A firm that rents inspection gear to harbours, fish farms and water utilities needs a small tethered underwater vehicle (ROV) with a camera and lights. Many of its customers are first-time pilots. They bump the vehicle into piles, run it through silt, lift it out by its tether and bring it back unrinsed.

The vehicle must hold its camera square to a ship's bottom, a tank roof or a wall, so it has to move along all three axes and turn about them. It sends 4K video up the tether and keeps a copy on a removable card. It works in fresh and salt water. Without a tool on board, it must rise by itself if its drives stop.

Customers change spent batteries with wet hands, without tools and without shutting the vehicle down. Between hires, the firm's staff must be able to replace a worn propeller without opening any sealed space. Tools are fitted and removed by hand.

The maker moulds and machines small marine instruments. Its moulds open in one direction with few slides, and assembly is by hand.

| Need | Target or limit |
|---|---|
| Yearly volume | 3,000 |
| Working depth | 100 m, IP68 |
| Size without tether | at most 480 × 380 × 200 mm |
| Mass, ready to dive | at most 6.5 kg |
| Slow running on one charge | 2.5 h |
| Speed ahead, still water | at least 1 m/s |
| Tool carried | 5 kg of steel, weighed in air |
| Supply to tools | 10 V, 3 A |
| Battery voltage, for the firm's chargers | 14.4 V |
| Tether, already owned | 4 mm, five-pole M14 × 1 plug, rated at 1,275 N |

The designer's answer:

Three loads set the structure. At 100 m the water presses with 1 MPa. The tether can pull 1,275 N, upward as well as aft, because people will lift the vehicle by it. A 5 kg steel tool weighs 5 × 9.81 × (1 − 1/7.85) = 43 N under water, and the thrusters must carry that.

**Ten bar, and a hull full of water**

A sealed hull is the obvious layout. Its plan is about 0.08 m², so at depth its gently curved panels would carry some 80 kN. I let the water in instead. The shells are 2.4 mm PC-ABS and carry thrust, knocks and the weight of what they hold, but no water pressure. The electronics sit in a round tube of 6061-T6, 88.9 mm across with a 2.4 mm wall. At the seals' lands the wall is 2.2 mm, so the hoop stress is 1 × 44.45 / 2.2 = 20 MPa. Buckling comes first, at an estimated 100 bar. Water presses each end cap home with 1 × π/4 × 84.5² = 5.6 kN, and two O-rings seal it.

The dry volumes alone don't float the vehicle. A fatter tube could replace the 1.6 litres of foam, whose net lift is about 1.25 kgf, but at the same length it would have to be about 124 mm across in a hull only 118 mm high. So I use closed-cell polyurethane at 220 kg/m³, shaped to the space under the upper shell. The vehicle comes to 5.64 kg and displaces 5.70 litres, which leaves 0.6 N of lift in fresh water. Sea water adds 5.70 × 0.025 = 0.14 kg of lift, and thirteen 11.6 g steel discs under the keel nearly cancel it. They are held by knurled nuts and changed by hand.

**Six ways to move**

Control of six motions needs at least six independent thrust lines. Eight thrusters would leave spares, but each extra one brings a duct, a driver, a sealed lead and 14.4 × 5.4 = 78 W at rated current. I use six. The middle pair lies level on the shoulders, toed 10°, for surge and yaw. The front pair leans 29° one way and the rear pair 26° the other, so these four give heave, pitch, roll and sway.

A geared motor in a dry pod would need a rotating seal on each of six shafts, working in silt. I choose a flooded, epoxy-potted outrunner that drives the propeller directly, on polymer sleeves lubricated by the water. The propeller is 64 mm across and runs with about 1 mm at its tips. At 0.14 N·m and 3,500 rpm the shaft gives 51 W. I estimate 20 N of thrust from that, and 25 N on full packs.

The middle pair's outlets face forward, so it drives ahead in reverse. The blades are alike both ways, and if they push as hard, that gives 2 × 20 × cos 10° = 39 N. With 0.05 m² of frontal area and a drag coefficient of 1, 1 m/s takes 25 N.

Lifting a tool is harder, because the thrust must balance about it. On the rear quick mount, at x = 36, the front pair gives 35 N and the rear pair may add 35 × 65/167 = 14 N. That makes 49 N, and I plan on 46 N. On the forward mount, at x = 140, the rear pair has to push down, which leaves 35 × (1 − 39/271) = 30 N.

**Lifted by the tail**

A tether tied to the shell would load plastic screw bosses. I hitch it round the solid neck of a cast A356 tail wing instead. Two M4 bolts join the wing to a 9.53 mm aluminium frame, and two M5 bolts join the frame to the core's rear cap. The plug carries no pull. For an upward pull at the rear loop, the frame's neck (12.6 × 9.53 mm) sees 1,275 × 37 = 47 N·m, or 187 MPa, against a yield of at least 240 MPa. The cap's M3 screws are the more critical link. The moment there is 1,275 × 133 = 170 N·m, which puts about 1.1 kN on each of the two farther screws, or 1.3 kN on one if the pull leans 45° sideways. An A4-70 screw yields in shear at about 0.58 × 450 × 5.03 = 1.3 kN.

Two cases stay weak. If the hull is jammed and an upward pull reaches it through the core's straps alone, the rear one would see 1,275 × 308 / 140 = 2.8 kN on two 2.9 mm screws. Under each 5.5 mm head that is 1,400 / 15.7 = 89 MPa, more than PC-ABS bears. Sideways, the two 8 mm bars beside the frame's window yield at about 240 × (16 × 9.53² / 6) / 111 = 520 N. Lifting the 5.64 kg vehicle itself takes 55 N.

**Batteries for wet hands**

Cells inside the core would mean opening a seal to change them. I hang two pods under the belly, where their weight also steadies the vehicle. Each holds four 21700 cells in series: 14.4 V × 4.8 Ah = 69 Wh. A pod slides 8 mm forward off two shoulder screws once a thumb latch is lifted, and its lead has a hand-turned lock ring. Ideal diodes join the packs, so one keeps the vehicle alive while the other is out. Six motors at rated current want 32.4 A. The controller is to allow 15 A a pack, a limit not yet in the model, so full thrust on every axis comes only in bursts.

The boards lie back to back on an extruded aluminium web, which takes their heat sideways into the wetted tube. A lost link, a leak or a controller reset disables all six motor drivers. A fault in one driver stops that motor alone.

**Making it**

At 3,000 vehicles a year there are 18,000 ducts, motor pods and propellers, which clearly suits moulding in glass-filled nylon. The shells are moulded too. Holes that point across the pull are drilled in jigs, which saves slides, though the duct's foot still needs one. Pod tubes are cut from their own extrusion, core caps are turned, and lamp bodies are die-cast because water must cool them. I buy the motor sets, cells, camera, penetrators, sockets and connectors.

Fourteen leads pass through the rear cap. Those of the thrusters and the top's two sockets end in eight in-line connectors in the flooded space, so the core stays shut when a thruster is changed. The top's leads are long enough to plug with it held 120 mm up.

The core is closed and vacuum-tested first, then strapped into the lower shell with the lamps. The top is built with its four thrusters, the float goes in last, and the shells close round the bezel's tabs. The wing and the pods follow. A propeller comes off through its outlet, after three screws in the cone and two in the hub.

**Against the brief**

- Depth and IP68: to be tested at 15 bar. The core's tube holds by calculation; the nylon battery caps, 1.7 mm thick under their seals, need that test most.
- Size: met, about 435 × 345 × 176 mm.
- Mass: met. The specification carries 5.1 kg as a nominal figure, but the trimmed vehicle weighs 5.64 kg, or about 5.8 kg with its sea-water discs. The changes named below may add 0.7 kg at most.
- Motion on all axes: met. Turning the camera up to a roof takes about 55 × 0.006 = 0.33 N·m, and the front and rear pairs give about 35 × 0.232 = 8 N·m; how steadily it holds there is to be tested. Losing one thruster loses full control, though five can bring it home.
- Rising unpowered: to be tested. The calculated 0.6 N is only about 1 % of the weight, and the foam's shrinkage at depth takes 0.2 N of it, so each vehicle is trimmed in a tank. The tether's weight in water must be asked of the buyer; if it sinks, it needs floats. The grilles, the new plugs and the stronger tail add weight. More foam must carry it with lift to spare, since trimming can take off only the two nose discs, 0.2 N; the upper shell may have to grow for it, into the 24 mm of height still free. The sea-water discs must come off for fresh water, or it sinks.
- Running time: to be tested. 138 Wh over 2.5 h is 55 W. Both lamps at full power take 72 W, so the target needs them dimmed.
- Speed: to be tested, with 39 N against an estimated 25 N.
- Tool: to be tested on the rear mount, where an estimated 46 N faces 43 N; missed on the forward one, which carries about 3.5 kg of steel. A 5 kg tool there needs its own foam, at least 3 litres: 43 − 3 × 0.78 × 9.81 = 20 N, against 30 N. Fitting by hand is met: a tool's foot turns under the mount's bayonet lugs. A heavy tool on top also makes the vehicle top-heavy, so the controller must hold it upright, and it sinks if the drives stop.
- Tool supply: met by a 10 V, 3 A converter, shared by two ports.
- Battery voltage and live change without tools: met. Wet hands: met only in part, since the plug's terminals must be dry before they are joined. The packs' plugs and sockets must be changed for wet-mating ones that carry the 25 A each pack's protection board lets through, which may need more room.
- Tether: the plug fits. The full 1,275 N is missed sideways, and upward if the hull is jammed. The tail frame, its joints with the wing and the rear cap, the cap's screws in the tube, and the core's rear strap and saddle with their fastening must be made strong enough for that pull, and the rear cap's leads may have to move. Aft and straight up the metal parts hold by calculation if those screws and the tail's bolts are A4-70, which the parts list must say; the core's stops in the hull and the tether's hitch with its ferrule are to be tested.
- Video and card: the bought 4K camera and card reader meet the copy on board; whether the two-wire modem carries 4K up the tether is to be tested.
- Propeller change: met.
- Knocks, silt and unrinsed salt: not shown. The shells and ducts need a ramming test, the sleeves a wear test in silt, and the metal parts with their anode a long soak in salt water.

The ducts have no grille, so weed and line can get in, and so can fingers while a battery is changed live. Each duct needs a finger-proof grille at both ends, the outlet's fixed to the cone; its cost in thrust has to be measured, since a 5 kg tool on the rear mount leaves only 46 − 43 = 3 N to spare. If the grilles take more, the tool needs its foam there too. The model below still lacks this and the cures named in the list above, and its release must wait for the grilles, the wet-mating plugs, the stronger tail and the foam that carries them.

Some weak spots stay open. Silt will wear the sleeves, which need a harder material if their life proves too short. Changing a middle thruster means lifting the top and taking out the float. The drives' field may turn the compass; how far is to be measured.

design.py (build123d, millimetres) builds the pieces and their assembly, and ends with product, the parts list, where each made piece names the folder of its shop programs. Its other words: bodies: what moves as one, the first standing still; joins: how the copies of a body hold; joints: a tree, each at 0 in the pose drawn; cables: drawn only; order: each copy with the way it comes from, and how far; show: about six seconds of the product at work; limbs: a latch, tab or flap that bends as part of its piece; yearly: how many are made in a year; spec: the ratings, loads, sizes and flows of such a product; drives: what moves each axis; tools: tool points with their payload; balances: it walks, flies, swims or balances. Part 1 of 4:

FILE: design.py
"""Tethered inspection ROV: six ducted thrusters, a dry core in flooded shells, two battery pods."""
import math
from bisect import bisect
from functools import cache
from itertools import accumulate

from build123d import *


SIDES = (1, -1)  # port, starboard
X, Y, Z = Vector(1, 0, 0), Vector(0, 1, 0), Vector(0, 0, 1)
DRAFT = 1.0
PLAY = 0.2  # between mouldings
CORNER_R = 1.3  # inside, where two walls of a moulding meet
SHUT_OFF = 4  # the lean of faces along which the halves of a mould shut on each other

# Hull. A row: x on the centre line, how far the flanks lag behind it, half width, top, its fullness, bottom, its fullness.
SEAM_Z, WALL = 88, 2.4
TOP_LIFT = 120  # the top's leads are long enough to be plugged with it raised so far
TAIL_X, TAIL_ROUND = -190, 32
NOSE_X, NOSE_LAG, NOSE_HALF, LAG_POWER = 209, 45, 132, 1.6  # where the shells end and the bezel begins
NOSE_TOP, NOSE_BOTTOM, NOSE_FULL = 117, 62, 3.9
HULL_ROWS = [(TAIL_X + TAIL_ROUND, 0, 54, 124, 2.6, 68, 2.3), (-130, 0, 70, 138, 2.4, 58, 2.4), (-95, 0, 86, 150, 2.3, 46, 2.6),
             (-55, 0, 99, 157, 2.2, 41.4, 2.9), (-15, 0, 109, 159, 2.1, 41, 3.0), (30, 4, 118, 159, 2.0, 41, 3.0),
             (80, 14, 127, 155, 1.9, 41, 2.8), (130, 26, 133, 149, 1.8, 41, 2.6), (170, 36, 135, 139, 2.0, 44, 2.5),
             (194, 42, 134, 128, 2.6, 53, 2.9), (NOSE_X, NOSE_LAG, NOSE_HALF, NOSE_TOP, NOSE_FULL, NOSE_BOTTOM, NOSE_FULL),
             (218, 46, 130, 110, 4.8, 67, 4.6)]
KEEL_X, KEEL_W, KEEL_Z = (-28, 150), 96, 39  # the flat that seats the pods' flanges
POSTS = [(-40, 72), (38, 84), (142, 58)]  # shell screws
NOSE_POST, TAB_Z, TAB_T = (153, 118), 92, 2.2  # these screws pass through the bezel's tabs too
POST_D, POST_WELL, BOSS_D, BOSS_L = 10.6, 6.4, 6.4, 13
PILOT, CLEAR, PIN_DRAFT = 2.4, 3.2, 0.6  # for 2.9 mm thread-forming screws
POST_RING, SEAM_TABS_X, SEAM_TAB = 1.5, {1: (-5,), -1: (-62, 48)}, (1.6, 7, 3.5)  # they register the shells; a tab: thick, wide, past the seam
BELLY_PORTS, PORT_SEAT_D = [(-104, 45), (-134, 55)], 24  # second expansion port and card port: x, seat
DRAINS_X, DRAIN = (-3, 24, 51, 105, 123), (4, 24)

# Top panel
PANEL_T, PANEL_SINK = 2.0, 2.2
PANEL_EDGE = [(195, 0), (193, 22), (186, 41), (172, 49), (150, 49), (122, 48), (97, 50), (72, 60), (46, 68), (0, 67), (-50, 59),
              (-90, 47), (-125, 37), (-155, 33), (-171, 21), (-176, 0)]
PANEL_SCREWS, PANEL_BOSS_L, CUP_D = [(168, 33), (40, 52), (-85, 35)], 9, 8
PANEL_WINDOW = (-133, 162, 46)  # in the shell under the panel: from x, to x, width
FIN_ROWS = [(-162, 11, 150), (-148, 15, 156), (-133, 17, 158), (-115, 19, 154), (-95, 21, 149), (-80, 20, 146)]  # x, half width, top
FIN_BASE_Z, FIN_END = 105, (-159, 120)
SOCKET_AT, SOCKET_RISE, SOCKET_HOLE = (-137, 0, 145), 17, 14.5
MOUNTS = [(36, 153.5), (140, 140.5)]  # bayonet recesses of the quick mount: x, floor
MOUNT_D, MOUNT_BUTTON, MOUNT_LUG, LUG_GAP, LUG_T = 32, 20, (13, 3), 2.4, 1.6
MOUNT_STOP, DETENT_R, DETENT_SWEEP, DETENT_SLOT, DETENT_BUMP = (1.6, 4.5), (11.3, 14.8), (122, 56), 1, 0.7  # a finger's sweep: from its tip, how far
TOP_PORT_AT = (-20, 0, 160)
GATE_AT, GATE_SPOT = 9.4, (2.8, 0.2)  # the sprue's scar on the port's seat, ahead of its axis, is drilled away below the nut: across, deep at the rim
SOCKET_FLANGE, SOCKET_NOSE, SOCKET_BACK, SOCKET_NUT = (17, 3), 13.2, 8, 3  # the hexagon flange lies inside the wall, the nut outside
SOCKET_FLAT, SOCKET_FENCE = 6.4, 25  # the flat on its thread, from the axis, and the boss whose pocket holds the flange
PLUG_DEPTH = 7.2  # plugs and caps seat on the socket's face, clear of its nut
CARD = (11, 1, 15)  # microSD

# Bezel, camera and lamps
BEZEL_FRONT = [(216, 0), (210.5, 35), (194, 83), (183, 110), (176, 128), (171, 140)]
BEZEL_RIM = [(-4, 45, -0.4, -0.6), (0, 45, 0, 0), (3.5, 42, 1.8, 1.2), (6.3, 39, 5.5, 3.5), (8.7, 34, 12, 7.5)]  # ahead of the shells, lag, narrower, lower
BEZEL_DISH = (222, 37, 2.5)  # dish: width, height, depth
BEZEL_RIB = (24, 1.5)  # above and below the window plate
EYE_Z = 89  # camera, lamps and the core's axis
CAMERA_WINDOW, FUNNEL_FLARE = (54, 28, 4), 20
LAMP_X, LAMP_Y, LAMP_YAW, LAMP_WINDOW = 183.5, 83, 14, (43, 26, 12.5)
LAMP_BODY, LAMP_DEPTH, LAMP_FLOOR = (52, 35, 17), 17, -13
LAMP_GLASS, GLASS_T = (47.6, 30.6, 14.8), 3
LAMP_LUG_Y, LAMP_LUG_T, LAMP_SCREWS = -14, 3, [(-12, -24.5), (12, -24.5)]
LED_BOARD, LED_NOTCH, LED_PITCH, LED_SCREW_X, LAMP_LEAD_Y = (39, 21, 10), 5, 7.6, 15.5, 8
LED_VOLTS, LED_AMPS = 12, 1.5  # two in series in each lamp
LED_W, REFLECTOR_LIFT, REFLECTOR_RIM, LAMP_LEDGE = 7, 1.5, 1.2, 0.8  # the reflector hangs by its rim, clear of the board
BOARD_T, LED_BOARD_T = 1.6, 0.8

# Dry core, on its own z from the rear cap's outer face
CORE_X = -60
TUBE_D, TUBE_WALL, TUBE_L, SEAT_D, SEAT_L = 88.9, 2.4, 214, 84.5, 21.5  # 3.5 inch tube, which buckles at about 100 bar
RELIEF_D, RELIEF_L, SEAT_LEAD = 85.8, 7.5, 2  # the O-rings pass the screw holes unsqueezed, then meet a 20 degree lead-in
CAP_FLANGE, SPIGOT_D, SPIGOT_L, CAP_PLATE, CAP_ROOM_D = 4, 84.4, 20.5, 15, 76
GROOVE_D, GROOVE_W, GROOVES = 81.3, 2.65, (10.5, 15)  # O-rings 80 x 2, from the flange
CAP_SCREW_AT, CAP_SCREW_ANGLES, CAP_SCREW_TAPPED, CAP_SCREW_DRILLED = 4.5, (45, 135, 225, 315), 7.4, 8.8
SNOUT_D, SNOUT_L, SNOUT_ROOM_D, SNOUT_WALL = 50, 42, 43, 11
DOME_D, DOME_RIM_D, DOME_RIM_T, DOME_SEAL_D, DOME_SEAL_T, LENS_HOLE = 21, 26, 3, 28.4, 2.1, 16
DOME_POCKET = DOME_RIM_T + 0.2  # the plate seats on the snout, clear of the glass, which the water presses on the pocket's floor
PLATE, PLATE_T, PLATE_SCREWS = (60, 44, 5), 3.04, [(x, y) for x in (-12, 12) for y in (-17.5, 17.5)]
PLATE_HOLE, PLATE_SINK, PLATE_TAPPED, PLATE_DRILLED = DOME_D + 0.6, 6.8, 5.8, 7
CAMERA_SCREWS, CAMERA_TAPPED, CAMERA_DRILLED = [(-17, 0), (17, 0)], 5, 6.5
GLAND_PITCH, GLAND_L, STUD_L = 15.5, 13, CAP_PLATE  # two rings of fittings, far enough apart for a slotted socket spanner
STRAPS_X, STRAP_Y, STRAP_W, STRAP_T, STRAP_Z = (-25, 115), 52, 12, 2.6, 91
TRAY_T, TRAY_X, SHOE_T, SHOE_W, SHOE_PAD_T, SHOE_GAP = 2.5, (-26, 134), 2, 20, 1, 0.8  # the pads on its shoes are squeezed into the gap
BRACKET_T, BRACKET_W, BRACKET_END, BRACKET_TOP, BRACKET_BEND_R = 2.28, 18, -17, 9, 2.5
TRAY_SCREWS, TRAY_TAPPED, TRAY_DRILLED, BRACKET_SCREWS = [(-4.5, 5), (4.5, 5)], 7, 9, [(-21.5, -4.5), (-21.5, 4.5)]
BOARD, BOARD_X, BOARD_HOLES = (150, 62, 3), 59, [(x, y) for x in (-46, 27, 70) for y in (-26.5, 26.5)]
SPACER_L, PAD, PAD_T = 3, (20, 14, 2), 3.5
MOTOR_PLUG, POWER_PLUG = (3, 3.5, 13, 11.5), (2, 5, 11, 9.9)  # right-angle MR30PW and XT30PW: poles, their pitch, between the two anchor legs, width
PIN_HOLE, LEG_HOLE, LEGS_AT, MATED, MATED_H = 1.9, 1, 10, (4.2, 22), 5.4  # from the row of pins: the legs, and both ends of the body with its plug in
DRIVERS_X, DRIVER_Y, MOTOR_PLUG_Y = (-30, 12, 54), 23.5, 8.5  # on the drive board: each driver stands in line with its connector's pins
PACK_PLUG_AT, FEED_PLUG_AT, LINK_PLUG_AT = (-53.5, 22.5), (62, -11), (70, 10)
DIODES_AT = (-69.5, 10)  # the packs' ideal diodes, 13 mm behind the front motors' plugs, which come out in 6
LAMP_PLUG_AT, TETHER_PLUG_AT, PORT_PLUG_AT, SENSOR_PLUG_AT = (-70, 13), (-70, 0), (-42, 13), (-70, 24)  # on the control board
LEAK_PLUG_AT, COMPASS_PLUG_AT = (70, 0.5), (60, 20)  # reached through the tube's open front
LAMP_DRIVER_AT, STEP_DOWN_AT = (-26, 24), (1, 25)  # a pair of each, on the control board
MODEM, MODEM_AT, VIDEO, VIDEO_AT, MODULE_LIFT = (24, 36, 7), (-21, 0), (36, 40, 9), (12, 0), 4
PACK_CABLE_D, DESICCANT, RIBBON_SOCKET, RIBBON_Y = 5, (36, 6, 50, 15), (18, 3), 8  # the sachet: long, thick, degrees round the tube, degrees up from its floor
PROBE_X, PROBE = (-32, 128), (10, 1, 8, 3)  # the leak probe along the tube's floor: wide, thick; its terminal: long, high
COMPASS_X, COMPASS = 79, (18, 12, 6)  # under the tube's crown, 42 mm from the drive board: long, wide, high

# Float and trim
FOAM_DENSITY = 0.22  # g/cm3: subsea polyurethane with a moulded skin and a sealing coat, which crushes at about 40 bar and shrinks 1.1 % at 10
FOAM_X, FOAM_Z, FOAM_DEPTH, FOAM_GAP = (-177, 83), (90, 158), 2.7, 0.8  # the gap is to the wells and the shell's window
FOAM_NOSE = (107, 96)  # over the core, up to its front strap: to x, width
FOAM_SKIRTS = [((10, 77), (35, 130), 67), ((14, 66), (92, 126), 60), ((-17, 16), (36, 74), 74), ((-177, -101), (2, 70), 69)]  # below the seam, on each side: from and to x, from and to y, lower edge
FOAM_ROOMS = [((-139, -88), 30, 100), ((-162, -110), 12, 108), ((-116, -88), 12, 116), ((-96, -70), 12, 128), ((-89, -70), 101, 110), ((-87, -70), 64, 121)]  # for the leads and the tail frame: from and to x, width, height
FOAM_SLOT = ((-190, -156), 23.5, 130)  # the same, open to the top, round the wing's root
FOAM_SCREW_AT, FOAM_WASHER = (-5, 31), (3.2, 12, 0.8)  # two screws hold it in the upper shell
FOAM_GROOVES = [((-180, 100), 10, 138.5), ((-167, -107), 20, 128), ((-34, 10), 14, 128), ((80, 120), 24, 128)]  # on top, for the tether's and the top port's leads: from and to x, width, floor
TRIM_D, TRIM_HOLE, TRIM_T = 25, 4.3, 3.04
NOSE_TRIM_AT, NOSE_TRIM_COUNT = (184, 40, 64), 1  # set once by the maker, so that the vehicle hovers level in fresh water
KEEL_TRIM_X, KEEL_TRIM_PITCH, KEEL_TRIM_COUNTS = 38, 27, (3, 3, 3, 3, 1)  # under the centre of buoyancy: all for sea water, none for fresh; shifted by hand to suit a tool
STUD_HEAD, STUD_FENCE, TRIM_NUT = (7, 2.8), 11.4, (16, 4)  # across flats, high; the nut: across, high

# Tail frame: it leads the tether's pull from the wing into the core
FRAME_T, FRAME_BAR, FRAME_EAR, FRAME_ARCH = 9.53, 8, (17.5, 24.5, 37), (9, 22.5)  # an ear: long, from and to off the axis; the arch over the fittings: deep, half high
FRAME_END_X, FRAME_BOSS_L, FRAME_NECK_X, FRAME_WINDOW = -183, 22, -156, (49, 4.5, 91)  # window: long, half high at its narrow end, height there
FRAME_BOLT_Z, FRAME_TAPPED, FRAME_DRILLED = 2 * GLAND_PITCH, 8.5, 10.5
FRAME_LEG, ANODE_Z, ANODE, ANODE_TAPPED, ANODE_DRILLED = 10, 41, (20, 6), 9, 11  # a leg passes through the belly, so that the anode is seen and changed from outside
ANODE_X = CORE_X - FRAME_EAR[0] + FRAME_LEG / 2
TOOTHED = {3: (3.2, 6, 0.4), 4: (4.3, 8, 0.5), 5: (5.3, 10, 0.6)}  # DIN 6798 A washers, pressed flat: bore, outside, thick

# Thruster: z runs from the outlet to the pod's tip, the foot lies on -x
FRONT_AT, FRONT_CANT = (101, 142, 72), 29
MIDDLE_AT, MIDDLE_TOE, MIDDLE_ROLL = (18, 130, 139), 10, 48
REAR_AT, REAR_CANT, REAR_ROLL = (-131, 74, 44), 26, 32
DUCT_L, DUCT_SLANT = 50, 0.4
DUCT_BARREL = [(0, 34.6), (0.25, 36.4), (0.55, 37.2), (0.8, 36.6), (1, 35.2)]  # part of the length, radius
THROAT_Z, THROAT_R, BORE_DRAFT = 18, 33, 0.7
FOOT_X, FOOT_W, FOOT_Z, FOOT_RIM = -41, 23, (14, 58), 1.6
FOOT_SCREW_Y, FOOT_SCREW_Z, FOOT_PILOT_L, FOOT_PIN = 7.5, (20, 41), 7.1, (3, 1.5)
BUTTRESS_W, CHEEK_T, CHEEK_DEPTH = 32, 2.4, 19  # where a foot crosses the seam
BUTTRESSES = {"front": (23, 12), "rear": (13, 21)}  # how far it reaches past the seam, depth of the other shell's notch
LEAD_Z, LEAD_D, LEAD_HOLE, PLUG_HOLE = 51, 4, 4.6, 12
LEAD_PLUG, LEAD_SOCKET = (11, 24), (15, 32)  # halves of an in-line underwater connector: across, long
WELL_R, WELL_FLAT, WELL_WALL, WELL_FLARE = 39.5, 13, 3, 8
STRUT_ANGLES, STRUT_SCREW_Z, STRUT_END = (60, 180, 300), 38.4, (7, 4.2, 7)  # end: radial, thick, high
STRUT_GROOVE = 0.6
VANE_ANGLES, VANE_SCREW_R, VANE_SEAT_Z, VANE_END_T, VANE_R, VANE_LUG = (0, 120, 240), 30.2, 6.5, 3.5, 27.4, (26.4, 6)  # a lug: from this radius, wide
SMALL_PILOT, SMALL_PILOT_L, SMALL_CLEAR, SMALL_SINK, SMALL_L = 1.6, 7, 2.2, 3.9, 8  # for countersunk 2 x 8 screws
POD_Z, POD_R, POD_WALL, POD_DECK = (35, 82), (17.4, 16.8), 2.1, (54, 56.5)
PYLON_T, PYLON_TOP = 7.6, 58  # the strut that carries the lead
EARS_W, EARS_L, EARS_TOP, EAR_SCREW_Y, EAR_SCREW_Z = 14, 10, 50.5, 4.6, 47  # at its end, a screw on each side of the lead
CAP_OGIVE = [(POD_R[1], POD_Z[1]), (15.7, 89), (12.4, 97), (7, 103.3), (1.5, 106)]
CAP_SCREW_Y, CAP_BOSS_Z, CAP_FLOOR = 10, 68, 2
CONE_LINE, CONE_WALL, VANE_Z = [(16.3, 16.5), (15.3, 8), (12, 0), (6.5, -8.5), (1.4, -16)], 1.8, 2
SLEEVE = (4, 5.5, 4, 9.5, 0.75)  # flanged polymer sleeve: bore, outside, length, flange, its thickness
STATOR_D, STATOR_BORE, STATOR_Z = 22.2, 8, (29, 45)  # 2216 frameless outrunner
ROTOR_D, ROTOR_BORE, ROTOR_Z, MAGNET_R = 28, 25.6, (23, 47), 11.4
BELL_Z, BELL_SCREW_R, END_PLAY = (20, 26), 8.5, 0.25  # end play at each sleeve
SHAFT_D, SHAFT_PRESS_D, SHAFT_Z, CLIP_GROOVE, CLIP_T = 3.94, 4.03, (17.5, 60.5), (3.2, 0.7), 0.6  # DIN 6799 groove
HUB_R, HUB_Z, BLADES, BLADE_Z, BLADE_PITCH, PROP_R = 16.4, (17.5, 34), 3, 26, 70, 32
BLADE_ROWS = [(12.5, 7.5, 2.6), (19, 11, 2.2), (26, 13.5, 1.8), (33, 11, 1.4)]  # radius, half chord, thickness

# Battery pod: z along the pod from its middle, y towards the hull
PACK_AT, PACK_TILT = (64, 73, 31), 20
PACK_W, PACK_R, PACK_WALL, PACK_L, TROUGH_GAP = 55, 18, 2.3, 168, 0.4
PACK_SEAT, PACK_SEAT_L, PACK_RELIEF, PACK_RELIEF_L = 51, 19.5, 52, 7.5  # milled: the seals' land, and a relief over the screw holes
PACK_NOSE = [(0, 1), (7, 0.96), (14, 0.84), (20, 0.62), (24, 0.3)]  # length, part of the full width
PACK_TAIL = [(0, 1), (6, 0.95), (12, 0.82), (17, 0.62), (20, 0.42)]
PACK_CAP_WALL, PACK_SPIGOT_L, PACK_SCREW_AT, PACK_GROOVES, PACK_GROOVE = 3.2, 19, 4.5, (9.6, 14), (2.7, 1.6)  # a groove: width, depth from the land
PACK_CORD, PACK_LEAD_IN, PACK_PILOT, PACK_PILOT_L, PACK_CLEAR, PACK_SINK = 2, 0.3, 2, 7.5, 2.7, 4.7
VALVE_Y, VALVE_SEAT_Z, VALVE_WELL, VALVE_FLOOR = 11, 9, 15, 3  # the relief valve, sunk in the tail on the hull's side; its well takes a 9 mm socket
CUSHION_T, CUSHION_GAP, CELLS_AHEAD = 3, 2, 13  # the foam takes up the cells' and the tube's lengths; they lie forward for trim
PACK_LEAD_Y, PACK_LEAD_D, PACK_LEAD_BENDS = -9, 12, (14, 35, 11, 10.5)  # radius, dip, straight, radius
FLANGE_T, FLANGE_Y, FLANGE_W = 2.8, 24, 26
LOCK_Y, LOCK_X, LOCK_TRAVEL, KEYHOLE, LOCK_SCREW = 35, 43, 8, (9.2, 5.8), (8.5, 2.4, 5.5, 3)  # keyhole: entry, slot; screw: head and shoulder, across and high
LATCH_Y, LATCH_L, LATCH_SLOT, LATCH_TOOTH, LATCH_BUTTON = (15.5, 29), 28, 1.2, (6.4, 5, 1.8), (7, 3.5)
LATCH_NOTCH = (7, 5, 2.5)  # in the flange: long, deep, corner
SKID, SKID_R = (20, 122, 2), 7
CELL_D, CELL_L, CELL_PITCH, CRADLE_T, CRADLE_SINK = 21.2, 70.5, 22.6, 4, 2.5  # 21700 cells
GUARD_SCREW_X, GUARD_LIFT, LINK_T, GUARD_PLUG_X, GUARD_PLUG = 18, 7, 0.3, 12, (5.4, 13, 11)
PLUG_SEAT_Z, PLUG_D = 55, 29

# Tail wing and belly block
WING_Z, WING_ROOT_Z, WING_BOLTS_X = 113, 101, (-166, -178)
WING_ROWS = [(0, -204, 8.5, 3.4), (20, -205, 8.5, 3.2), (38, -207, 9.5, 3.4), (50, -209, 9, 3.5), (58, -211, 6.5, 2.8), (62, -212, 2.5, 1.4)]  # y, x, half chord, half thickness
NECK_ROWS, NECK_FOOT = [(-160.5, 7, 7), (-180, 7, 7), (-196, 6, 6), (-208, 5, 4)], (22, 14)  # x, half width, half height
WING_TAPPED, WING_DRILLED, WING_SEAT_Z, WING_SLEEVE = 10, 13, 86, (4.3, 6, 2.5)  # the frame's underside; a sleeve: bore, outside, length
TETHER_D, TAG, TAG_AT, TAG_LEAN, TAG_SWING = 4, (32, 10, 0.4), (-193, -11.3, 124), 10, 30  # the tag: long, high, thick
BLOCK, BLOCK_X, BLOCK_Z, BLOCK_SCREWS_X = (42, 26, 4), 153, (24.5, 36), (-11, 11)


def tan(angle):
    return math.tan(math.radians(angle))


def sin(angle):
    return math.sin(math.radians(angle))


def cos(angle):
    return math.cos(math.radians(angle))


def both(points):
    """Each point and its mirror image across the centre plane."""
    return [(p[0], s * p[1], *p[2:]) for p in points for s in (SIDES if p[1] else (1,))]


def pair(shape):
    return [shape, shape.mirror(Plane.XZ)]


def slab(z0, z1, size=700):
    return Solid.make_box(size, size, abs(z1 - z0), Plane((-size / 2, -size / 2, min(z0, z1))))


def peg(d, z0, z1, x=0, y=0, draft=DRAFT):
    """A round pin, d across at z0, that narrows towards z1 (or widens, if the draft is negative)."""
    foot, high = Plane((x, y, z0), z_dir=(0, 0, z1 - z0)), abs(z1 - z0)
    return Solid.make_cone(d / 2, d / 2 - high * tan(draft), high, foot) if draft else Solid.make_cylinder(d / 2, high, foot)


def pad(w, h, r, z0, z1, x=0, y=0, draft=DRAFT):
    """A rounded rectangle, w by h at z0, that narrows towards z1."""
    less = abs(z1 - z0) * tan(draft)
    with BuildPart() as block:
        for z, k in ((z0, 0), (z1, less)) if draft else ((z0, 0),):
            with BuildSketch(Plane((x, y, z))):
                RectangleRounded(w - 2 * k, h - 2 * k, max(r - k, 0.2))
        loft(ruled=True) if draft else extrude(amount=z1 - z0)
    return block.part.solid()


def rod(d, start, way, length):
    return Solid.make_cylinder(d / 2, length, Plane(start, z_dir=way))


def radial(angle, r, z):
    """A frame on a circle about z, whose own z points outward."""
    return Plane((r * cos(angle), r * sin(angle), z), (0, 0, 1), (cos(angle), sin(angle), 0))


def forward(x, y, z, yaw=0):
    """A frame that looks ahead: its z is the vehicle's x, its y points up."""
    return Plane((x, y, z), (-sin(yaw), cos(yaw), 0), (cos(yaw), sin(yaw), 0))


def turned(profile):
    """A body of revolution about z from (radius, z) corners."""
    return Solid.revolve(Face(Wire.make_polygon([(r, 0, z) for r, z in profile])), 360, Axis.Z)


def hexagon(across, z0, z1):
    with BuildPart() as prism:
        with BuildSketch(Plane.XY.offset(z0)):
            RegularPolygon(across / 2, 6, major_radius=False)
        extrude(amount=z1 - z0)
    return prism.part


def sector(r0, r1, z0, z1, start, sweep):
    """A part of a ring about z."""
    return Rot(Z=start) * Solid.revolve(Face(Wire.make_polygon([(r0, 0, z0), (r1, 0, z0), (r1, 0, z1), (r0, 0, z1)])), sweep, Axis.Z)


def cup(shape):
    """That room with the edge of its floor rounded."""
    return shape.fillet(CORNER_R, shape.edges().group_by(Axis.Z)[0])


def ridges(room):
    """The edges of a shell's room that leave a notch between two walls: neither its open sides nor its hollow creases."""
    meeting = {}
    for face in room.faces():
        for edge in face.edges():
            meeting.setdefault(edge, []).append(face.normal_at(edge @ 0.5))
    inner = [(edge, *normals) for edge, normals in meeting.items() if len(normals) == 2 and abs((edge @ 0.5).Z - SEAM_Z) > 2 and TAIL_X + TAIL_ROUND < (edge @ 0.5).X < NOSE_X - 10]
    return [edge for edge, a, b in inner if a.get_angle(b) > 20 and not room.is_inside(edge @ 0.5 + (a - b).normalized() * 0.15)]


def countersunk(d, sink, deep):
    """A hole that goes down from z = 0, with a 90 degree sink."""
    return turned([(0, -deep), (d / 2, -deep), (d / 2, (d - sink) / 2), (sink / 2 + 0.6, 0.6), (0, 0.6)])


def arch(x, lag, half, high, n, base, lean=2.5):
    """One section of a half body: a superellipse from flank to flank, which leans in from its base for draft."""
    turns = [k * math.pi / 400 for k in range(401)]
    fine = []
    for k, t in enumerate(turns):
        rise = math.sin(t) ** (2 / n) if 0 < k < 400 else 0
        across = math.copysign(abs(math.cos(t)) ** (2 / n), math.cos(t))
        fine.append(Vector(x - lag * abs(across) ** LAG_POWER, (half - tan(lean) * abs(high) * rise) * across, base + high * rise))
    run = [0, *accumulate((b - a).length for a, b in zip(fine, fine[1:]))]
    marks = [run[-1] * (k / 16 - 0.06 * math.sin(k * math.pi / 8)) for k in range(17)]
    spots = [(bisect(run, s) - 1, s) for s in marks[1:-1]]
    points = [fine[0], *(fine[i] + (fine[i + 1] - fine[i]) * ((s - run[i]) / (run[i + 1] - run[i])) for i, s in spots), fine[-1]]
    ways = [Vector(0, -tan(lean), way * math.copysign(1, high)).normalized() * marks[1] for way in (1, -1)]
    return Edge.make_spline(points, ways, parameters=list(range(17)), scale=False)


def even(rows, count):
    """Rows at even steps, on curves that pass through the given ones without overshoot."""
    steps = [math.hypot(b[0] - a[0], max(abs(b[2] - a[2]), abs(b[3] - a[3]))) for a, b in zip(rows, rows[1:])]
    rates = [[(v - u) / h for u, v in zip(a, b)] for a, b, h in zip(rows, rows[1:], steps)]
    slopes = [rates[0], *([2 * p * q / (p + q) if p * q > 0 else 0 for p, q in zip(a, b)] for a, b in zip(rates, rates[1:])), rates[-1]]
    out = []
    for i in range(count):
        s, k = i * sum(steps) / (count - 1), 0
        while k < len(steps) - 1 and s > steps[k]:
            s, k = s - steps[k], k + 1
        t, h = s / steps[k], steps[k]
        out.append([(1 + 2 * t) * (1 - t) ** 2 * a + t * (1 - t) ** 2 * h * p + t * t * (3 - 2 * t) * b + t * t * (t - 1) * h * q
                    for a, b, p, q in zip(rows[k], rows[k + 1], slopes[k], slopes[k + 1])])
    return out


def vault(rows, base, count):
    """A smooth solid on a flat base through rows of (x, lag, half width, height, fullness), closed by flat ends."""
    curves = [arch(*row, base) for row in even(rows, count)]
    end = arch(rows[-1][0] + 5, 0, rows[-1][2] - 2, 0.8 * rows[-1][3], rows[-1][4], base)
    roof = [*Shell.make_loft([Wire([c]) for c in curves]).faces(), *Shell.make_loft([Wire([curves[-1]]), Wire([end])], ruled=True).faces()]
    sills = [Edge.make_line(c @ 1, c @ 0) for c in (curves[0], end)]
    eaves = [e for face in roof for e in face.edges() if abs((e @ 0.5).Z - base) < 0.01]
    floor = Face(Wire.combine([*eaves, *sills], tol=1e-3)[0])
    return Solid(Shell([*roof, floor, Face(Wire([curves[0], sills[0]])), Face(Wire([end, sills[1]]))])).fix()


@cache
def skin(side, depth):
    """The hull's upper (1) or lower (-1) half, less a layer of that depth. It reaches a little past the seam."""
    base = SEAM_Z - side * (1 + depth / 4)
    rows = [(x, lag, half, *((top - base, n_top) if side > 0 else (base - bottom, n_bottom))) for x, lag, half, top, n_top, bottom, n_bottom in HULL_ROWS]
    inner = []
    for k, (x, lag, half, high, n) in enumerate(rows):
        a, b = rows[max(k - 1, 0)], rows[min(k + 1, len(rows) - 1)]
        wide, tall = (math.hypot(1, (b[i] - a[i]) / (b[0] - a[0])) for i in (2, 3))
        inner.append((x, lag, half - depth * wide, side * (high - depth * tall), n))
    x, _, half, high, n = inner[0]
    reach = TAIL_ROUND - depth
    tail = [(x - reach * (1 - f ** 1.8) ** (1 / 1.4), 0, half * f, high * f, n) for f in (0.12, 0.25, 0.4, 0.55, 0.7, 0.85)]
    return vault(tail + inner, base, 40)


def station(name, side):
    """A thruster's frame: its outlet's centre, z along the shaft, x away from the hull."""
    if name == "front":
        at, axis, out = FRONT_AT, Vector(0, -sin(FRONT_CANT), cos(FRONT_CANT)), Vector(0, cos(FRONT_CANT), sin(FRONT_CANT))
    elif name == "middle":
        at, axis = MIDDLE_AT, Vector(-cos(MIDDLE_TOE), -sin(MIDDLE_TOE), 0)
        out = Vector(-sin(MIDDLE_TOE), cos(MIDDLE_TOE), 0) * cos(MIDDLE_ROLL) + Vector(0, 0, sin(MIDDLE_ROLL))
    else:
        at, axis = REAR_AT, Vector(0, sin(REAR_CANT), cos(REAR_CANT))
        out = Vector(0, cos(REAR_CANT), -sin(REAR_CANT)) * cos(REAR_ROLL) + Vector(-sin(REAR_ROLL), 0, 0)
    flip = lambda v: Vector(tuple(v)[0], side * tuple(v)[1], tuple(v)[2])
    return Plane(flip(at), flip(out), flip(axis))


def well_outline(depth, swing=0):
    """Section of the hollow round a duct: a flat for the foot, and flanks that flare outward."""
    at = lambda angle, r: Vector(r * cos(angle), r * sin(angle))
    halves = []
    for s in SIDES:
        corner, edge = Vector(FOOT_X - depth, s * (WELL_FLAT + depth / 4)), swing + s * (90 + WELL_FLARE)
        flank = at(edge, WELL_R + depth)
        between = at((math.degrees(math.atan2(corner.Y, corner.X)) + edge) / 2, WELL_R + depth + 1.5)
        halves.append((corner, between, flank, flank + at(swing + s * WELL_FLARE, 65)))
    edges = [e for h in halves for e in (Edge.make_three_point_arc(*h[:3]), Edge.make_line(*h[2:]))]
    return Wire([*edges, *(Edge.make_line(halves[0][k], halves[1][k]) for k in (0, 3))])


@cache
def wells(side, depth):
    """What the ducts take out of the upper or lower half. A well follows its duct in the half that carries it, and stands upright in the other."""
    shapes = {"front": (0, ((0, -60), (0, FOOT_Z[1] + 3), (24, 125))), "rear": (-REAR_ROLL, ((0, -60), (0, 150))),
              "middle": (0, ((20, -45), (0, FOOT_Z[0] - 5), (0, FOOT_Z[1] + 5), (20, 115)))}
    out = []
    for name, (swing, steps) in shapes.items():
        well = station(name, 1) * Solid.make_loft([Pos(x, 0, z) * well_outline(depth, swing) for x, z in steps], ruled=True)
        if side == CARRIER[name]:
            out += pair(well)
        elif name != "middle":
            mouth = (well & slab(SEAM_Z - side * 3, SEAM_Z + side * 3)).faces().sort_by(Axis.Z)[0 if side > 0 else -1]
            out += pair(Solid.extrude(mouth, Vector(0, -tan(WELL_FLARE), side) * 90))
    return out


def surface_z(x, y, side, depth):
    """Height of the hull's upper or lower surface over a point of the plan."""
    hits = skin(side, depth).find_intersection_points(Axis((x, y, SEAM_Z), (0, 0, side)))
    return side * max(side * point.Z for point, _ in hits)


def behind(points, shift=0, z0=0, z1=180, lean=0):
    """All that lies aft of a curve in plan, given from the centre line outward. It may lean aft towards z1."""
    line = [Vector(x + shift, y, z0) for x, y in [*((x, -y) for x, y in points[:0:-1]), *points]]
    corners = [line[-1], Vector(-300, line[-1].Y, z0), Vector(-300, line[0].Y, z0), line[0]]
    outline = Wire([Edge.make_spline(line), *(Edge.make_line(a, b) for a, b in zip(corners, corners[1:]))])
    return Solid.extrude(Face(outline), (-tan(lean) * abs(z1 - z0), 0, z1 - z0))


CARRIER = {"front": 1, "middle": 1, "rear": -1}  # the shell that each pair of ducts is screwed to
NOSE_EDGE = [(NOSE_X - NOSE_LAG * (y / NOSE_HALF) ** LAG_POWER, y) for y in (0, 30, 60, 90, 120, 150)]


@cache
def panel_prism(grow):
    """The top panel's outline, grown by so much, as an upright prism."""
    ring = [Vector(p) for p in [*PANEL_EDGE, *((x, -y) for x, y in PANEL_EDGE[-2:0:-1])]]
    normals = [(ring[(k + 1) % len(ring)] - ring[k - 1]).cross(Vector(0, 0, 1)).normalized() for k in range(len(ring))]
    edge = Edge.make_spline([p + n * grow + Vector(0, 0, 96) for p, n in zip(ring, normals)], periodic=True)
    return Solid.extrude(Face(Wire([edge])), (0, 0, 80))


def pack_frame(side):
    """A battery pod's frame: z forward, y tilted in towards the hull."""
    return Plane((PACK_AT[0], side * PACK_AT[1], PACK_AT[2]), (0, cos(PACK_TILT), side * sin(PACK_TILT)), (1, 0, 0))


def lamp_frame(side):
    return forward(LAMP_X, side * LAMP_Y, EYE_Z, side * LAMP_YAW)


CORE = forward(CORE_X, 0, EYE_Z)
CORE_END = 2 * CAP_FLANGE + TUBE_L  # the front cap's shoulder
CAMERA_X = CORE_X + CORE_END - CAP_FLANGE + SNOUT_L + PLATE_T
SOCKET = Plane(SOCKET_AT, (0, 1, 0), (-cos(SOCKET_RISE), 0, sin(SOCKET_RISE)))
PACK_LEAD_AT = Vector(pack_frame(1).from_local_coords((0, PACK_LEAD_Y, -PACK_L / 2 - PACK_TAIL[-1][0])))
PLUG_REACH = (PACK_LEAD_BENDS[0] + PACK_LEAD_BENDS[3]) * sin(PACK_LEAD_BENDS[1]) + PACK_LEAD_BENDS[2] * cos(PACK_LEAD_BENDS[1]) + PACK_LEAD_BENDS[3]
PLUG_AT = (PACK_LEAD_AT.X - PLUG_REACH, PACK_LEAD_AT.Y)
LOCKS = both([(PACK_AT[0] + s * LOCK_X + LOCK_TRAVEL, LOCK_Y) for s in SIDES])
KEEL_STUDS_X = [KEEL_TRIM_X + (k - 2) * KEEL_TRIM_PITCH for k in range(len(KEEL_TRIM_COUNTS))]
LAMP_SEATS = [Vector(lamp_frame(s).from_local_coords((x, LAMP_LUG_Y, z))) for s in SIDES for x, z in LAMP_SCREWS]


@cache
def shell_posts():
    """Each shell screw: x, y and the height of its post's top."""
    return both([*((x, y, round(surface_z(x, y, 1, WALL)) - BOSS_L) for x, y in POSTS), (*NOSE_POST, TAB_Z)])


def all_posts():
    return [*shell_posts(), *both([(x, STRAP_Y, STRAP_Z - PLAY) for x in STRAPS_X])]


@cache
def panel_seats():
    return both([(x, y, round(surface_z(x, y, 1, PANEL_T)) - PANEL_BOSS_L) for x, y in PANEL_SCREWS])


@cache
def float_seats():
    """The ends of the bosses to which the float is screwed."""
    return both([(*FOAM_SCREW_AT, round(surface_z(*FOAM_SCREW_AT, 1, PANEL_SINK + WALL)) - BOSS_L)])


FOOT_SCREWS = [(s * FOOT_SCREW_Y, z) for z in FOOT_SCREW_Z for s in SIDES]
FOOT_PINS = [(s * (FOOT_SCREW_Y + 1), sum(FOOT_SCREW_Z) / 2) for s in SIDES]


def foot_holes(side):
    """Drilled holes for the ducts' screws, pins and plugs: diameter, mouth on the outside, direction."""
    spots = [(CLEAR, y, z) for y, z in (*FOOT_SCREWS, *FOOT_PINS)] + [(PLUG_HOLE, 0, LEAD_Z)] * (side > 0)
    frames = [station(name, s) for name in CARRIER if CARRIER[name] == side for s in SIDES]
    return [(d, f.from_local_coords((FOOT_X, y, z)), -f.x_dir) for f in frames for d, y, z in spots]


def buttress_frame(name):
    """On the seam, in the plane of a foot: x points out of the hull, z past the seam from the shell that carries the duct."""
    foot = station(name, 1)
    out, middle = Vector(foot.x_dir.X, foot.x_dir.Y, 0).normalized(), foot.from_local_coords((FOOT_X, 0, sum(FOOT_SCREW_Z) / 2))
    along = Z - foot.x_dir * foot.x_dir.Z
    return Plane(middle + along * ((SEAM_Z - middle.Z) / along.Z), out, Z * -CARRIER[name])


def before_foot(name, depth=0):
    """All that lies on the duct's side of its foot's plane, which may be sunk by a depth."""
    return station(name, 1) * Solid.make_box(80, 160, 160, Plane((FOOT_X - depth, -80, -40)))


def buttress_room(name, less=0, draft=0.5):
    """The block in which a buttress stands, from the seam to its end."""
    reach = BUTTRESSES[name][0]
    ahead = reach * tan(math.degrees(math.asin(abs(station(name, 1).x_dir.Z)))) - 0.4
    return buttress_frame(name) * pad(ahead + CHEEK_DEPTH + 4 * less, BUTTRESS_W - 2 * less, 0.5, 0, reach + less, (ahead - CHEEK_DEPTH) / 2, draft=draft)


def buttress(name):
    """A tongue that backs the foot beyond the seam, between two cheeks. Their corners are rounded, and the rounds run out towards the seam."""
    frame, (reach, notch) = buttress_frame(name), BUTTRESSES[name]
    corners = [(-CHEEK_DEPTH - 1, 2), (-8, min(notch, reach) - 1.8), (2, min(notch, reach) + 0.2), (6, reach + 1), (-CHEEK_DEPTH - 1, reach + 3)]
    slope = frame * Solid.extrude(Face(Wire.make_polygon([(x, -BUTTRESS_W, z) for x, z in corners])), (0, 2 * BUTTRESS_W, 0))
    between, ahead = buttress_room(name, CHEEK_T, -0.5), before_foot(name, WELL_WALL)
    channel = between.cut(ahead).solid()
    back = channel.faces().filter_by(GeomType.PLANE).sort_by(lambda face: face.normal_at().dot(station(name, 1).x_dir))[-1]
    rounded = channel.fillet(CORNER_R, back.edges().sort_by(lambda edge: abs((edge % 0.5).Z))[-2:])
    run_out = channel & (frame * pad(2 * CHEEK_DEPTH, 2 * BUTTRESS_W, 1, -1, reach, PLAY - WELL_WALL - CHEEK_DEPTH, draft=-DRAFT))
    return buttress_room(name).cut(before_foot(name), slope.cut(ahead), rounded, run_out)


def buttresses(side):
    return [shape for name in BUTTRESSES if CARRIER[name] == side for shape in pair(buttress(name))]


def cheek_ribs(side):
    """The cheeks run on inside their shell, as ribs behind the well."""
    rib = lambda s: pad(CHEEK_DEPTH + 4, CHEEK_T, 0.5, 0, -50, 2 - CHEEK_DEPTH / 2, s * (BUTTRESS_W - CHEEK_T) / 2, -0.5)
    return [shape for name in BUTTRESSES if CARRIER[name] == side for s in SIDES for shape in pair(buttress_frame(name) * rib(s))]


def buttress_notches(side):
    """Each shell's rim laps over the other's buttresses, and the rear leads pass above theirs."""
    notch = lambda deep: pad(2 * CHEEK_DEPTH, BUTTRESS_W + 2 * PLAY, 0.5, -1, deep, draft=0.5)
    return [shape for name in BUTTRESSES if CARRIER[name] != side for shape in pair(buttress_frame(name) * notch(BUTTRESSES[name][1]))]


@cache
def seam_tabs(side):
    """Ribs inside a shell's wall, and their tips, which reach past the seam and lead the other shell's wall home."""
    (thick, wide, past), ribs, tips = SEAM_TAB, [], []
    for x in SEAM_TABS_X[side]:
        y = max(point.Y for point, _ in skin(-side, WALL).find_intersection_points(Axis((x - thick / 2, 0, SEAM_Z - side * 0.5), (0, 1, 0)))) - PLAY
        ribs += pair(pad(thick, wide + 2, 0.3, SEAM_Z, SEAM_Z + side * 40, x, y + 1 - wide / 2, -0.5))
        ends = [Plane((x, y - back, z)) * Wire.make_rect(thick - less, wide - 2 * (back - wide / 2) - less) for back, z, less in ((wide / 2, SEAM_Z, 0), (wide / 2 + 0.7, SEAM_Z - side * past, 0.15))]
        tips += pair(Solid.make_loft(ends, ruled=True))
    return ribs, tips


def socket_pocket():
    """Takes a socket's flange, which bears at z = 0, and holds it against the turning of nut, plug and cap."""
    return hexagon(SOCKET_FLANGE[0] + PLAY, -SOCKET_FLANGE[1] - 1, 0)


def socket_hole():
    """Its flat lets a socket in one way round only, with the key of its poles forward."""
    return peg(SOCKET_HOLE, 0, WALL + 1, draft=0).cut(pad(4, SOCKET_HOLE, 0.2, 0, WALL + 1, SOCKET_FLAT + PLAY + 2, draft=0))


# ---------------------------------------------------------------- hull

def upper_form(depth):
    """The upper shell as a solid, less a layer of that depth. Less the whole wall it is the room inside, whose corners at the upright wells are rounded."""
    hollows = wells(1, depth * WELL_WALL / WALL)
    with BuildPart() as form:
        add(skin(1, depth))
        add(hollows[:4], mode=Mode.SUBTRACT)
        if depth == WALL:
            fillet(ridges(form.part), CORNER_R)
        add(hollows[4:], mode=Mode.SUBTRACT)
        add(panel_prism(PLAY + depth).cut(skin(1, PANEL_SINK + depth)), mode=Mode.SUBTRACT)
        add([peg(CUP_D + 2 * depth, z - depth, 170, x, y, -DRAFT) for x, y, z in panel_seats()], mode=Mode.SUBTRACT)
        add(pad(50 + 2 * depth, NECK_FOOT[1] + 2 + 2 * depth, 1.5 + depth, WING_ROOT_Z - depth, 140, NECK_ROWS[0][0] - 24.2, draft=-DRAFT), mode=Mode.SUBTRACT)
    return form.part


def make_upper_shell(drilled=True):
    with BuildPart() as shell:
        add(upper_form(0))
        add(behind(NOSE_EDGE, 0, SEAM_Z, 180, 1.5), mode=Mode.INTERSECT)
        bosses = [peg(BOSS_D, z + TAB_T * (z == TAB_Z), 175, x, y, -0.5) for x, y, z in (*shell_posts(), *float_seats())]
        ribs, tips = seam_tabs(1)
        add(upper_form(WALL).cut(*bosses, *ribs, *cheek_ribs(1)), mode=Mode.SUBTRACT)
        add([*tips, *buttresses(1)])
        add(buttress_notches(1), mode=Mode.SUBTRACT)
        add([peg(PILOT, z - 1, z + BOSS_L - 0.5, x, y, PIN_DRAFT) for x, y, z in (*shell_posts(), *float_seats())], mode=Mode.SUBTRACT)
        add([peg(CLEAR, z - 4, z + 1, x, y, 0) for x, y, z in panel_seats()], mode=Mode.SUBTRACT)
        add(pad(FRAME_BOSS_L + 2 * PLAY, FRAME_T + 2 * PLAY, 0.2, WING_ROOT_Z + 1, WING_ROOT_Z - WALL - 0.5, FRAME_END_X + FRAME_BOSS_L / 2, draft=-DRAFT), mode=Mode.SUBTRACT)
        x0, x1, wide = PANEL_WINDOW
        add(pad(x1 - x0, wide, 14, 122, 170, (x0 + x1) / 2, draft=-DRAFT), mode=Mode.SUBTRACT)
        if drilled:
            add([rod(d, at - way, way, WELL_WALL + 2) for d, at, way in foot_holes(1)], mode=Mode.SUBTRACT)
    return shell.part


def trough(depth):
    """The hollow in which a battery pod lies, with room ahead for it to slide out of its lock."""
    grow, ahead = TROUGH_GAP + depth, PACK_L / 2 + LOCK_TRAVEL
    steps = ((-24, -PACK_L / 2 - 32 - depth), (0, -PACK_L / 2 - 12 - depth / 2), (0, ahead + 8 + depth / 2), (-24, ahead + 48 + depth))
    with BuildPart() as hollow:
        for drop, z in steps:
            with BuildSketch(Plane((0, drop, z))):
                RectangleRounded(PACK_W + 2 * grow, PACK_W + 2 * grow, PACK_R + grow)
        loft(ruled=True)
    return pack_frame(1) * hollow.part.solid()


def wing_tower(depth):
    """The post through which the tail wing's bolts rise: its well (depth 0) or its outside."""
    wide, top = 9.4 + 2 * depth, WING_SEAT_Z - WING_SLEEVE[2] * (1 - depth / WALL)
    return pad(abs(WING_BOLTS_X[1] - WING_BOLTS_X[0]) + wide, wide, wide / 2 - 0.1, top, 50, sum(WING_BOLTS_X) / 2, draft=-DRAFT)


def lower_form(depth):
    """The lower shell as a solid, less a layer of that depth. Less the whole wall it is the room inside, whose corners are rounded."""
    seats = [pad(BLOCK[0] + 0.4 - 2 * depth, BLOCK[1] + 0.4 - 2 * depth, BLOCK[2] - depth, BLOCK_Z[1] + depth, 60, BLOCK_X, draft=-3),
             *(peg(PORT_SEAT_D + 4 - 2 * depth, z + depth, 75, x, 0, -10) for x, z in BELLY_PORTS),
             *(peg(PLUG_D - 2 * depth, PLUG_SEAT_Z + depth, SEAM_Z - 4, x, y, -2) for x, y in both([PLUG_AT]))]
    with BuildPart() as form:
        add(skin(-1, depth))
        add(pad(KEEL_X[1] - KEEL_X[0] - depth, KEEL_W - depth, 20, KEEL_Z + depth, 62, sum(KEEL_X) / 2, draft=-30))
        add(pair(trough(depth)), mode=Mode.SUBTRACT)
        add(wells(-1, depth * WELL_WALL / WALL), mode=Mode.SUBTRACT)
        if depth == WALL:
            fillet(ridges(form.part), CORNER_R)
        add([cup(seat) for seat in seats] if depth == WALL else seats)
        add([peg(PLUG_D + 2 + 2 * depth, PLUG_SEAT_Z + depth, 30, x, y, -5) for x, y in both([PLUG_AT])], mode=Mode.SUBTRACT)
    return form.part


def saddles():
    """Ribs that cradle the core, and stops that hold it lengthwise."""
    ribs = [pad(1.6, 2 * STRAP_Y, 0.5, EYE_Z - 6, 30, x, draft=-0.5) for x in STRAPS_X]
    tube = rod(TUBE_D, (CORE_X, 0, EYE_Z), (1, 0, 0), CORE_END)
    top = EYE_Z - TUBE_D / 2 + 6
    stops = [pad(1.6, 20, 0.5, top, 30, x, draft=-0.5) for x in (CORE_X - 1.1, CORE_X + CORE_END + 1.1)]
    gussets = [pad(long, 1.8, 0.5, top - 0.5, 30, CORE_X - 1 - long / 2, y, -0.5) for y, long in ((-8, 14), (0, 5), (8, 14))]
    front = stops[1].fuse(pad(8, 1.8, 0.5, top - 0.5, 30, CORE_X + CORE_END + 5, draft=-0.5))
    keel = pad(1.6, 2 * LOCK_Y + 24, 0.5, KEEL_Z + 8, 30, LOCKS[-1][0], draft=-0.5)
    return [*(rib.cut(tube) for rib in (*ribs, keel)), stops[0], *gussets, *(front.translate((0, s * 28, 8)) for s in SIDES)]


LATCH_TIP_X = PACK_AT[0] - LATCH_TOOTH[0] / 2 - 1

def latch_slot():
    """Frees a tongue of the keel, whose root lies ahead: a pod that surges forward wedges the tooth in."""
    wide, y, tip = LATCH_Y[1] - LATCH_Y[0], sum(LATCH_Y) / 2, LATCH_TIP_X
    long, z0, z1 = PACK_AT[0] + LATCH_L - tip, KEEL_Z - 0.5, KEEL_Z + WALL + 0.5
    return pad(long + LATCH_SLOT, wide + 2 * LATCH_SLOT, 0.5, z0, z1, tip + (long - LATCH_SLOT) / 2, y, 0).cut(pad(2 * long, wide, 0.5, z0, z1, tip + long, y, 0))


def latch_knobs():
    """Under the tongue: the tooth that drops into the pod's flange, and the button that lifts it out."""
    (long, wide, high), (d, proud) = LATCH_TOOTH, LATCH_BUTTON
    return [pad(long, wide, wide / 2 - 0.1, KEEL_Z, KEEL_Z - high, PACK_AT[0], FLANGE_Y + LATCH_NOTCH[1] - 0.3 - wide / 2),
            peg(d, KEEL_Z, KEEL_Z - proud, PACK_AT[0], LATCH_Y[0] + d / 2 + 0.3, 5)]


def make_lower_shell(drilled=True):
    floor, (ribs, tips) = KEEL_Z + WALL, seam_tabs(-1)
    seats = [*((x, 0, z + WALL) for x, z in BELLY_PORTS), *both([(*PLUG_AT, PLUG_SEAT_Z + WALL)])]
    with BuildPart() as shell:
        add(lower_form(0))
        add(behind(NOSE_EDGE, 0, SEAM_Z, 0, 1.5), mode=Mode.INTERSECT)
        posts = [peg(POST_D, z, 30, x, y, -0.6) for x, y, z in all_posts()]
        bosses = [*(peg(BOSS_D, p.Z, 40, p.X, p.Y, -0.5) for p in LAMP_SEATS), *(peg(9, KEEL_Z + 9, KEEL_Z - 1, x, y, -DRAFT) for x, y in LOCKS),
                  *(peg(9, z, 45, x, y, -DRAFT) for x, y, z in both([NOSE_TRIM_AT])), *(peg(STUD_FENCE, floor + 2.4, KEEL_Z, x, 0, -DRAFT) for x in KEEL_STUDS_X),
                  *(peg(SOCKET_FENCE, z + SOCKET_FLANGE[1], z - 1, x, y, -DRAFT) for x, y, z in seats)]
        add(lower_form(WALL).cut(*posts, wing_tower(WALL), *bosses, *saddles(), *ribs, *cheek_ribs(-1)), mode=Mode.SUBTRACT)
        add([*(post & slab(SEAM_Z, 170) for post in posts), *tips, *buttresses(-1), *(k for knob in latch_knobs() for k in pair(knob))])
        add([peg(POST_D, z, z + POST_RING, x, y).cut(peg(BOSS_D + 0.3, z, z + POST_RING, x, y, -15)) for x, y, z in shell_posts() if z != TAB_Z])
        add([*(peg(POST_WELL, z - WALL, 30, x, y, -0.6) for x, y, z in all_posts()), wing_tower(0), *buttress_notches(-1), *pair(latch_slot())], mode=Mode.SUBTRACT)
        add([peg(CLEAR, z - 4, z + 1, x, y, 0) for x, y, z in all_posts()], mode=Mode.SUBTRACT)
        add([peg(WING_SLEEVE[1] + 0.1, WING_SEAT_Z - 4, WING_ROOT_Z, x, 0, 0) for x in WING_BOLTS_X], mode=Mode.SUBTRACT)
        add([peg(PILOT, p.Z + 1, p.Z - 9, p.X, p.Y, PIN_DRAFT) for p in LAMP_SEATS], mode=Mode.SUBTRACT)
        add([*(peg(5, KEEL_Z - 1, KEEL_Z + 7.4, x, y, 0) for x, y in LOCKS), *(peg(5, z + 1, z - 7.4, x, y, 0) for x, y, z in both([NOSE_TRIM_AT]))], mode=Mode.SUBTRACT)  # for M4 heat-set inserts
        add([Pos(x, 0) * s for x in KEEL_STUDS_X for s in (hexagon(STUD_HEAD[0] + PLAY, floor, floor + 3), peg(4.2, KEEL_Z - 1, floor, draft=0))], mode=Mode.SUBTRACT)
        add([peg(CLEAR, BLOCK_Z[1] - 1, BLOCK_Z[1] + 4, BLOCK_X + x, 0, 0) for x in BLOCK_SCREWS_X], mode=Mode.SUBTRACT)
        add([Pos(*seat) * Rot(X=180) * cut for seat in seats for cut in (socket_pocket(), socket_hole())], mode=Mode.SUBTRACT)
        add(pad(FRAME_LEG + 1, FRAME_T + 1, 0.3, ANODE_Z, ANODE_Z + 8, ANODE_X, draft=0), mode=Mode.SUBTRACT)
        add([pad(*DRAIN, 1.9, KEEL_Z - 1, KEEL_Z + 4, x, draft=0) for x in DRAINS_X], mode=Mode.SUBTRACT)
        if drilled:
            add([rod(d, at - way, way, WELL_WALL + 2) for d, at, way in foot_holes(-1)], mode=Mode.SUBTRACT)
    return shell.part


def panel_form(depth):
    """The top panel's surface with its fin and recesses, less a layer of that depth."""
    top, chin = (SOCKET.from_local_coords((0, s, -depth)) for s in ((-40, 12) if SOCKET.y_dir.Z < 0 else (40, -12)))
    end = Vector(FIN_END[0] + depth, 0, FIN_END[1] - depth)
    corners = [end, Vector(end.X, 0, 90), Vector(-200, 0, 90), Vector(-200, 0, top.Z), top, chin]
    step = Wire([Edge.make_three_point_arc(chin, (chin + end) / 2 + Vector(1.5, 0, -1.5), end), *(Edge.make_line(a, b) for a, b in zip(corners, corners[1:]))])
    fin = vault([(x, 0, half - depth, z - depth - FIN_BASE_Z, 3.5) for x, half, z in FIN_ROWS], FIN_BASE_Z, 12)
    with BuildPart() as form:
        add(skin(1, depth))
        add(fin.cut(Solid.extrude(Face(step), (0, 80, 0)).translate((0, -40, 0))))
        add([peg(MOUNT_D + 2 * depth, z - depth, 170, x, 0, -3) for x, z in MOUNTS], mode=Mode.SUBTRACT)
    return form.part


def mount_lugs(z0, z1, grow=0, draft=0):
    """Prisms on the plan of the bayonet lugs, between two heights above the recesses' floors."""
    long, deep = MOUNT_LUG
    return [pad(long + 2 * grow, deep + 2 + 2 * grow, 1, z + z0, z + z1, x, s * (MOUNT_D / 2 - deep / 2 + 1), draft) for x, z in MOUNTS for s in SIDES]


def mount_windows(z1):
    """Openings under the lugs, through which the mould forms them and trapped air escapes."""
    rings = [peg(MOUNT_D + 0.6, z - 8, z + z1, x, 0, 0) for x, z in MOUNTS for _ in SIDES]
    return [box & ring for box, ring in zip(mount_lugs(z1, -8, 0.1, -SHUT_OFF), rings)]


def mount_lock():
    """For one lug, about its recess's floor: the wall that stops a tool's foot, the bump that clicks in behind it, and the slots that let the bump spring."""
    (r0, r1), (tip, sweep), (thick, long) = DETENT_R, DETENT_SWEEP, MOUNT_STOP
    stop = pad(thick, long, 0.3, -1, LUG_GAP + LUG_T, (MOUNT_LUG[0] + thick) / 2 + 0.4, MOUNT_D / 2 - MOUNT_LUG[1] + 0.3)
    bump = Rot(Z=tip + 6) * pad(r1 - r0 - 0.2, 2.2, 0.3, 0, DETENT_BUMP, (r0 + r1) / 2, draft=45)
    slots = sector(r0 - DETENT_SLOT, r1 + DETENT_SLOT, -PANEL_T - 0.5, 0.1, tip - 7, sweep + 7).cut(sector(r0, r1, -PANEL_T - 1, 1, tip, sweep + 5))
    return stop, bump, slots


def make_top_panel(drilled=True):
    lugs, (stop, bump, slots) = [Pos(x, 0, z) * Rot(Z=angle) for x, z in MOUNTS for angle in (0, 180)], mount_lock()
    collar = SOCKET * pad(2 * SOCKET_FENCE, SOCKET_FENCE, 1, 0, -PANEL_T - SOCKET_FLANGE[1], 0, -SOCKET_FENCE / 2 - 1, 0)  # over the flange's three upper flats
    with BuildPart() as panel:
        add(panel_form(0))
        add(panel_prism(0), mode=Mode.INTERSECT)
        add(panel_form(PANEL_T).cut(*[peg(BOSS_D, z, 175, x, y, -0.5) for x, y, z in panel_seats()], collar), mode=Mode.SUBTRACT)
        add([peg(PILOT, z - 1, z + PANEL_BOSS_L - 0.8, x, y, PIN_DRAFT) for x, y, z in panel_seats()], mode=Mode.SUBTRACT)
        add([*mount_lugs(LUG_GAP, LUG_GAP + LUG_T), *(peg(MOUNT_BUTTON, z - 1, z + 1, x, 0, 10) for x, z in MOUNTS)])
        add([lug * shape for lug in lugs for shape in (stop, bump)])
        add([*mount_windows(LUG_GAP), *(lug * slots for lug in lugs)], mode=Mode.SUBTRACT)
        x, y, z = TOP_PORT_AT
        add([peg(PORT_SEAT_D, z - PANEL_T, end, x, y) for end in (z, z - WALL - SOCKET_FLANGE[1])])
        add([*(Pos(x, y, z - WALL) * cut for cut in (socket_pocket(), socket_hole())), SOCKET * Pos(0, 0, -PANEL_T) * socket_pocket()], mode=Mode.SUBTRACT)
        if drilled:
            add(SOCKET * peg(SOCKET_HOLE, -PANEL_T - 1, 1, draft=0), mode=Mode.SUBTRACT)
            d, deep = GATE_SPOT
            add(Pos(x + GATE_AT, y, z) * turned([(0, -deep - 0.3 * d), (d / 2, -deep), (d / 2, 0), (0, 0)]), mode=Mode.SUBTRACT)
        add(pad(50, 2 * NECK_ROWS[0][1] + 0.6, 2, 100, 140, NECK_ROWS[0][0] - 24.7, draft=0), mode=Mode.SUBTRACT)
    return panel.part


def oval(x, lag, narrower, lower):
    """A ring of the bezel's rim: the shells' last section, drawn in by so much."""
    halves = [arch(x, lag, NOSE_HALF - narrower, z - SEAM_Z - s * lower, NOSE_FULL, SEAM_Z, 1) for s, z in ((1, NOSE_TOP), (-1, NOSE_BOTTOM))]
    return Wire([halves[0], halves[1].reversed(True)])


def funnels(depth):
    """The flared openings in front of the camera and the lamps."""
    frames = [(forward(CAMERA_X, 0, EYE_Z), CAMERA_WINDOW), *((lamp_frame(s), LAMP_WINDOW) for s in SIDES)]
    start = PLAY - 1.5 * (not depth)
    grow = depth + (start - PLAY) * tan(FUNNEL_FLARE)
    return [f * pad(w + 2 * grow, h + 2 * grow, r + grow, start, 16, draft=-FUNNEL_FLARE) for f, (w, h, r) in frames]


def bezel_form(depth):
    """The bezel as a solid, less a layer of that depth."""
    wide, high, deep = BEZEL_DISH
    rim = [oval(NOSE_X + ahead - depth / 3, lag, narrower + depth, lower + depth) for ahead, lag, narrower, lower in BEZEL_RIM]
    back, front = oval(140, 0, depth - 2, depth - 3), oval(230, 0, depth + 20, depth + 12)
    walls = [Shell.make_loft(rings, ruled=len(rings) == 2) for rings in ([back, rim[0]], rim, [rim[-1], front])]
    with BuildPart() as form:
        add(Solid(Shell([*(f for part in walls for f in part.faces()), Face(back), Face(front)])).fix())
        add(behind(BEZEL_FRONT, -depth * 1.1), mode=Mode.INTERSECT)
        dish = forward(0, 0, EYE_Z + 0.5) * pad(wide + 1.6 * depth, high + 1.6 * depth, high / 2 - 0.2 + 0.8 * depth, 165, 225, draft=-0.6)
        add(dish.cut(behind(BEZEL_FRONT, -deep - depth * 1.1)), mode=Mode.SUBTRACT)
        add(funnels(depth * 0.75), mode=Mode.SUBTRACT)
    return form.part


def make_bezel(drilled=True):
    x, y = NOSE_POST
    with BuildPart() as bezel:
        add(bezel_form(0))
        add(behind(NOSE_EDGE, PLAY), mode=Mode.SUBTRACT)
        add(bezel_form(WALL), mode=Mode.SUBTRACT)
        tab = forward(0, y, TAB_Z + TAB_T / 2) * pad(10, TAB_T - 0.1, 0.4, x - 5.5, 182, draft=-0.5)
        add(pair(tab & behind(BEZEL_FRONT, -BEZEL_DISH[2] + 0.5)))
        ribs = [forward(0, 0, EYE_Z + s * (PLATE[1] + BEZEL_RIB[1] + 0.6) / 2) * pad(*BEZEL_RIB, 0.4, CAMERA_X - PLATE_T, NOSE_X + 8, draft=-0.5) for s in SIDES]
        add([rib & behind(NOSE_EDGE, 5.4) for rib in ribs])
        if drilled:
            add([peg(CLEAR, TAB_Z - 2, TAB_Z + 5, x, s * y, 0) for s in SIDES], mode=Mode.SUBTRACT)
    return bezel.part
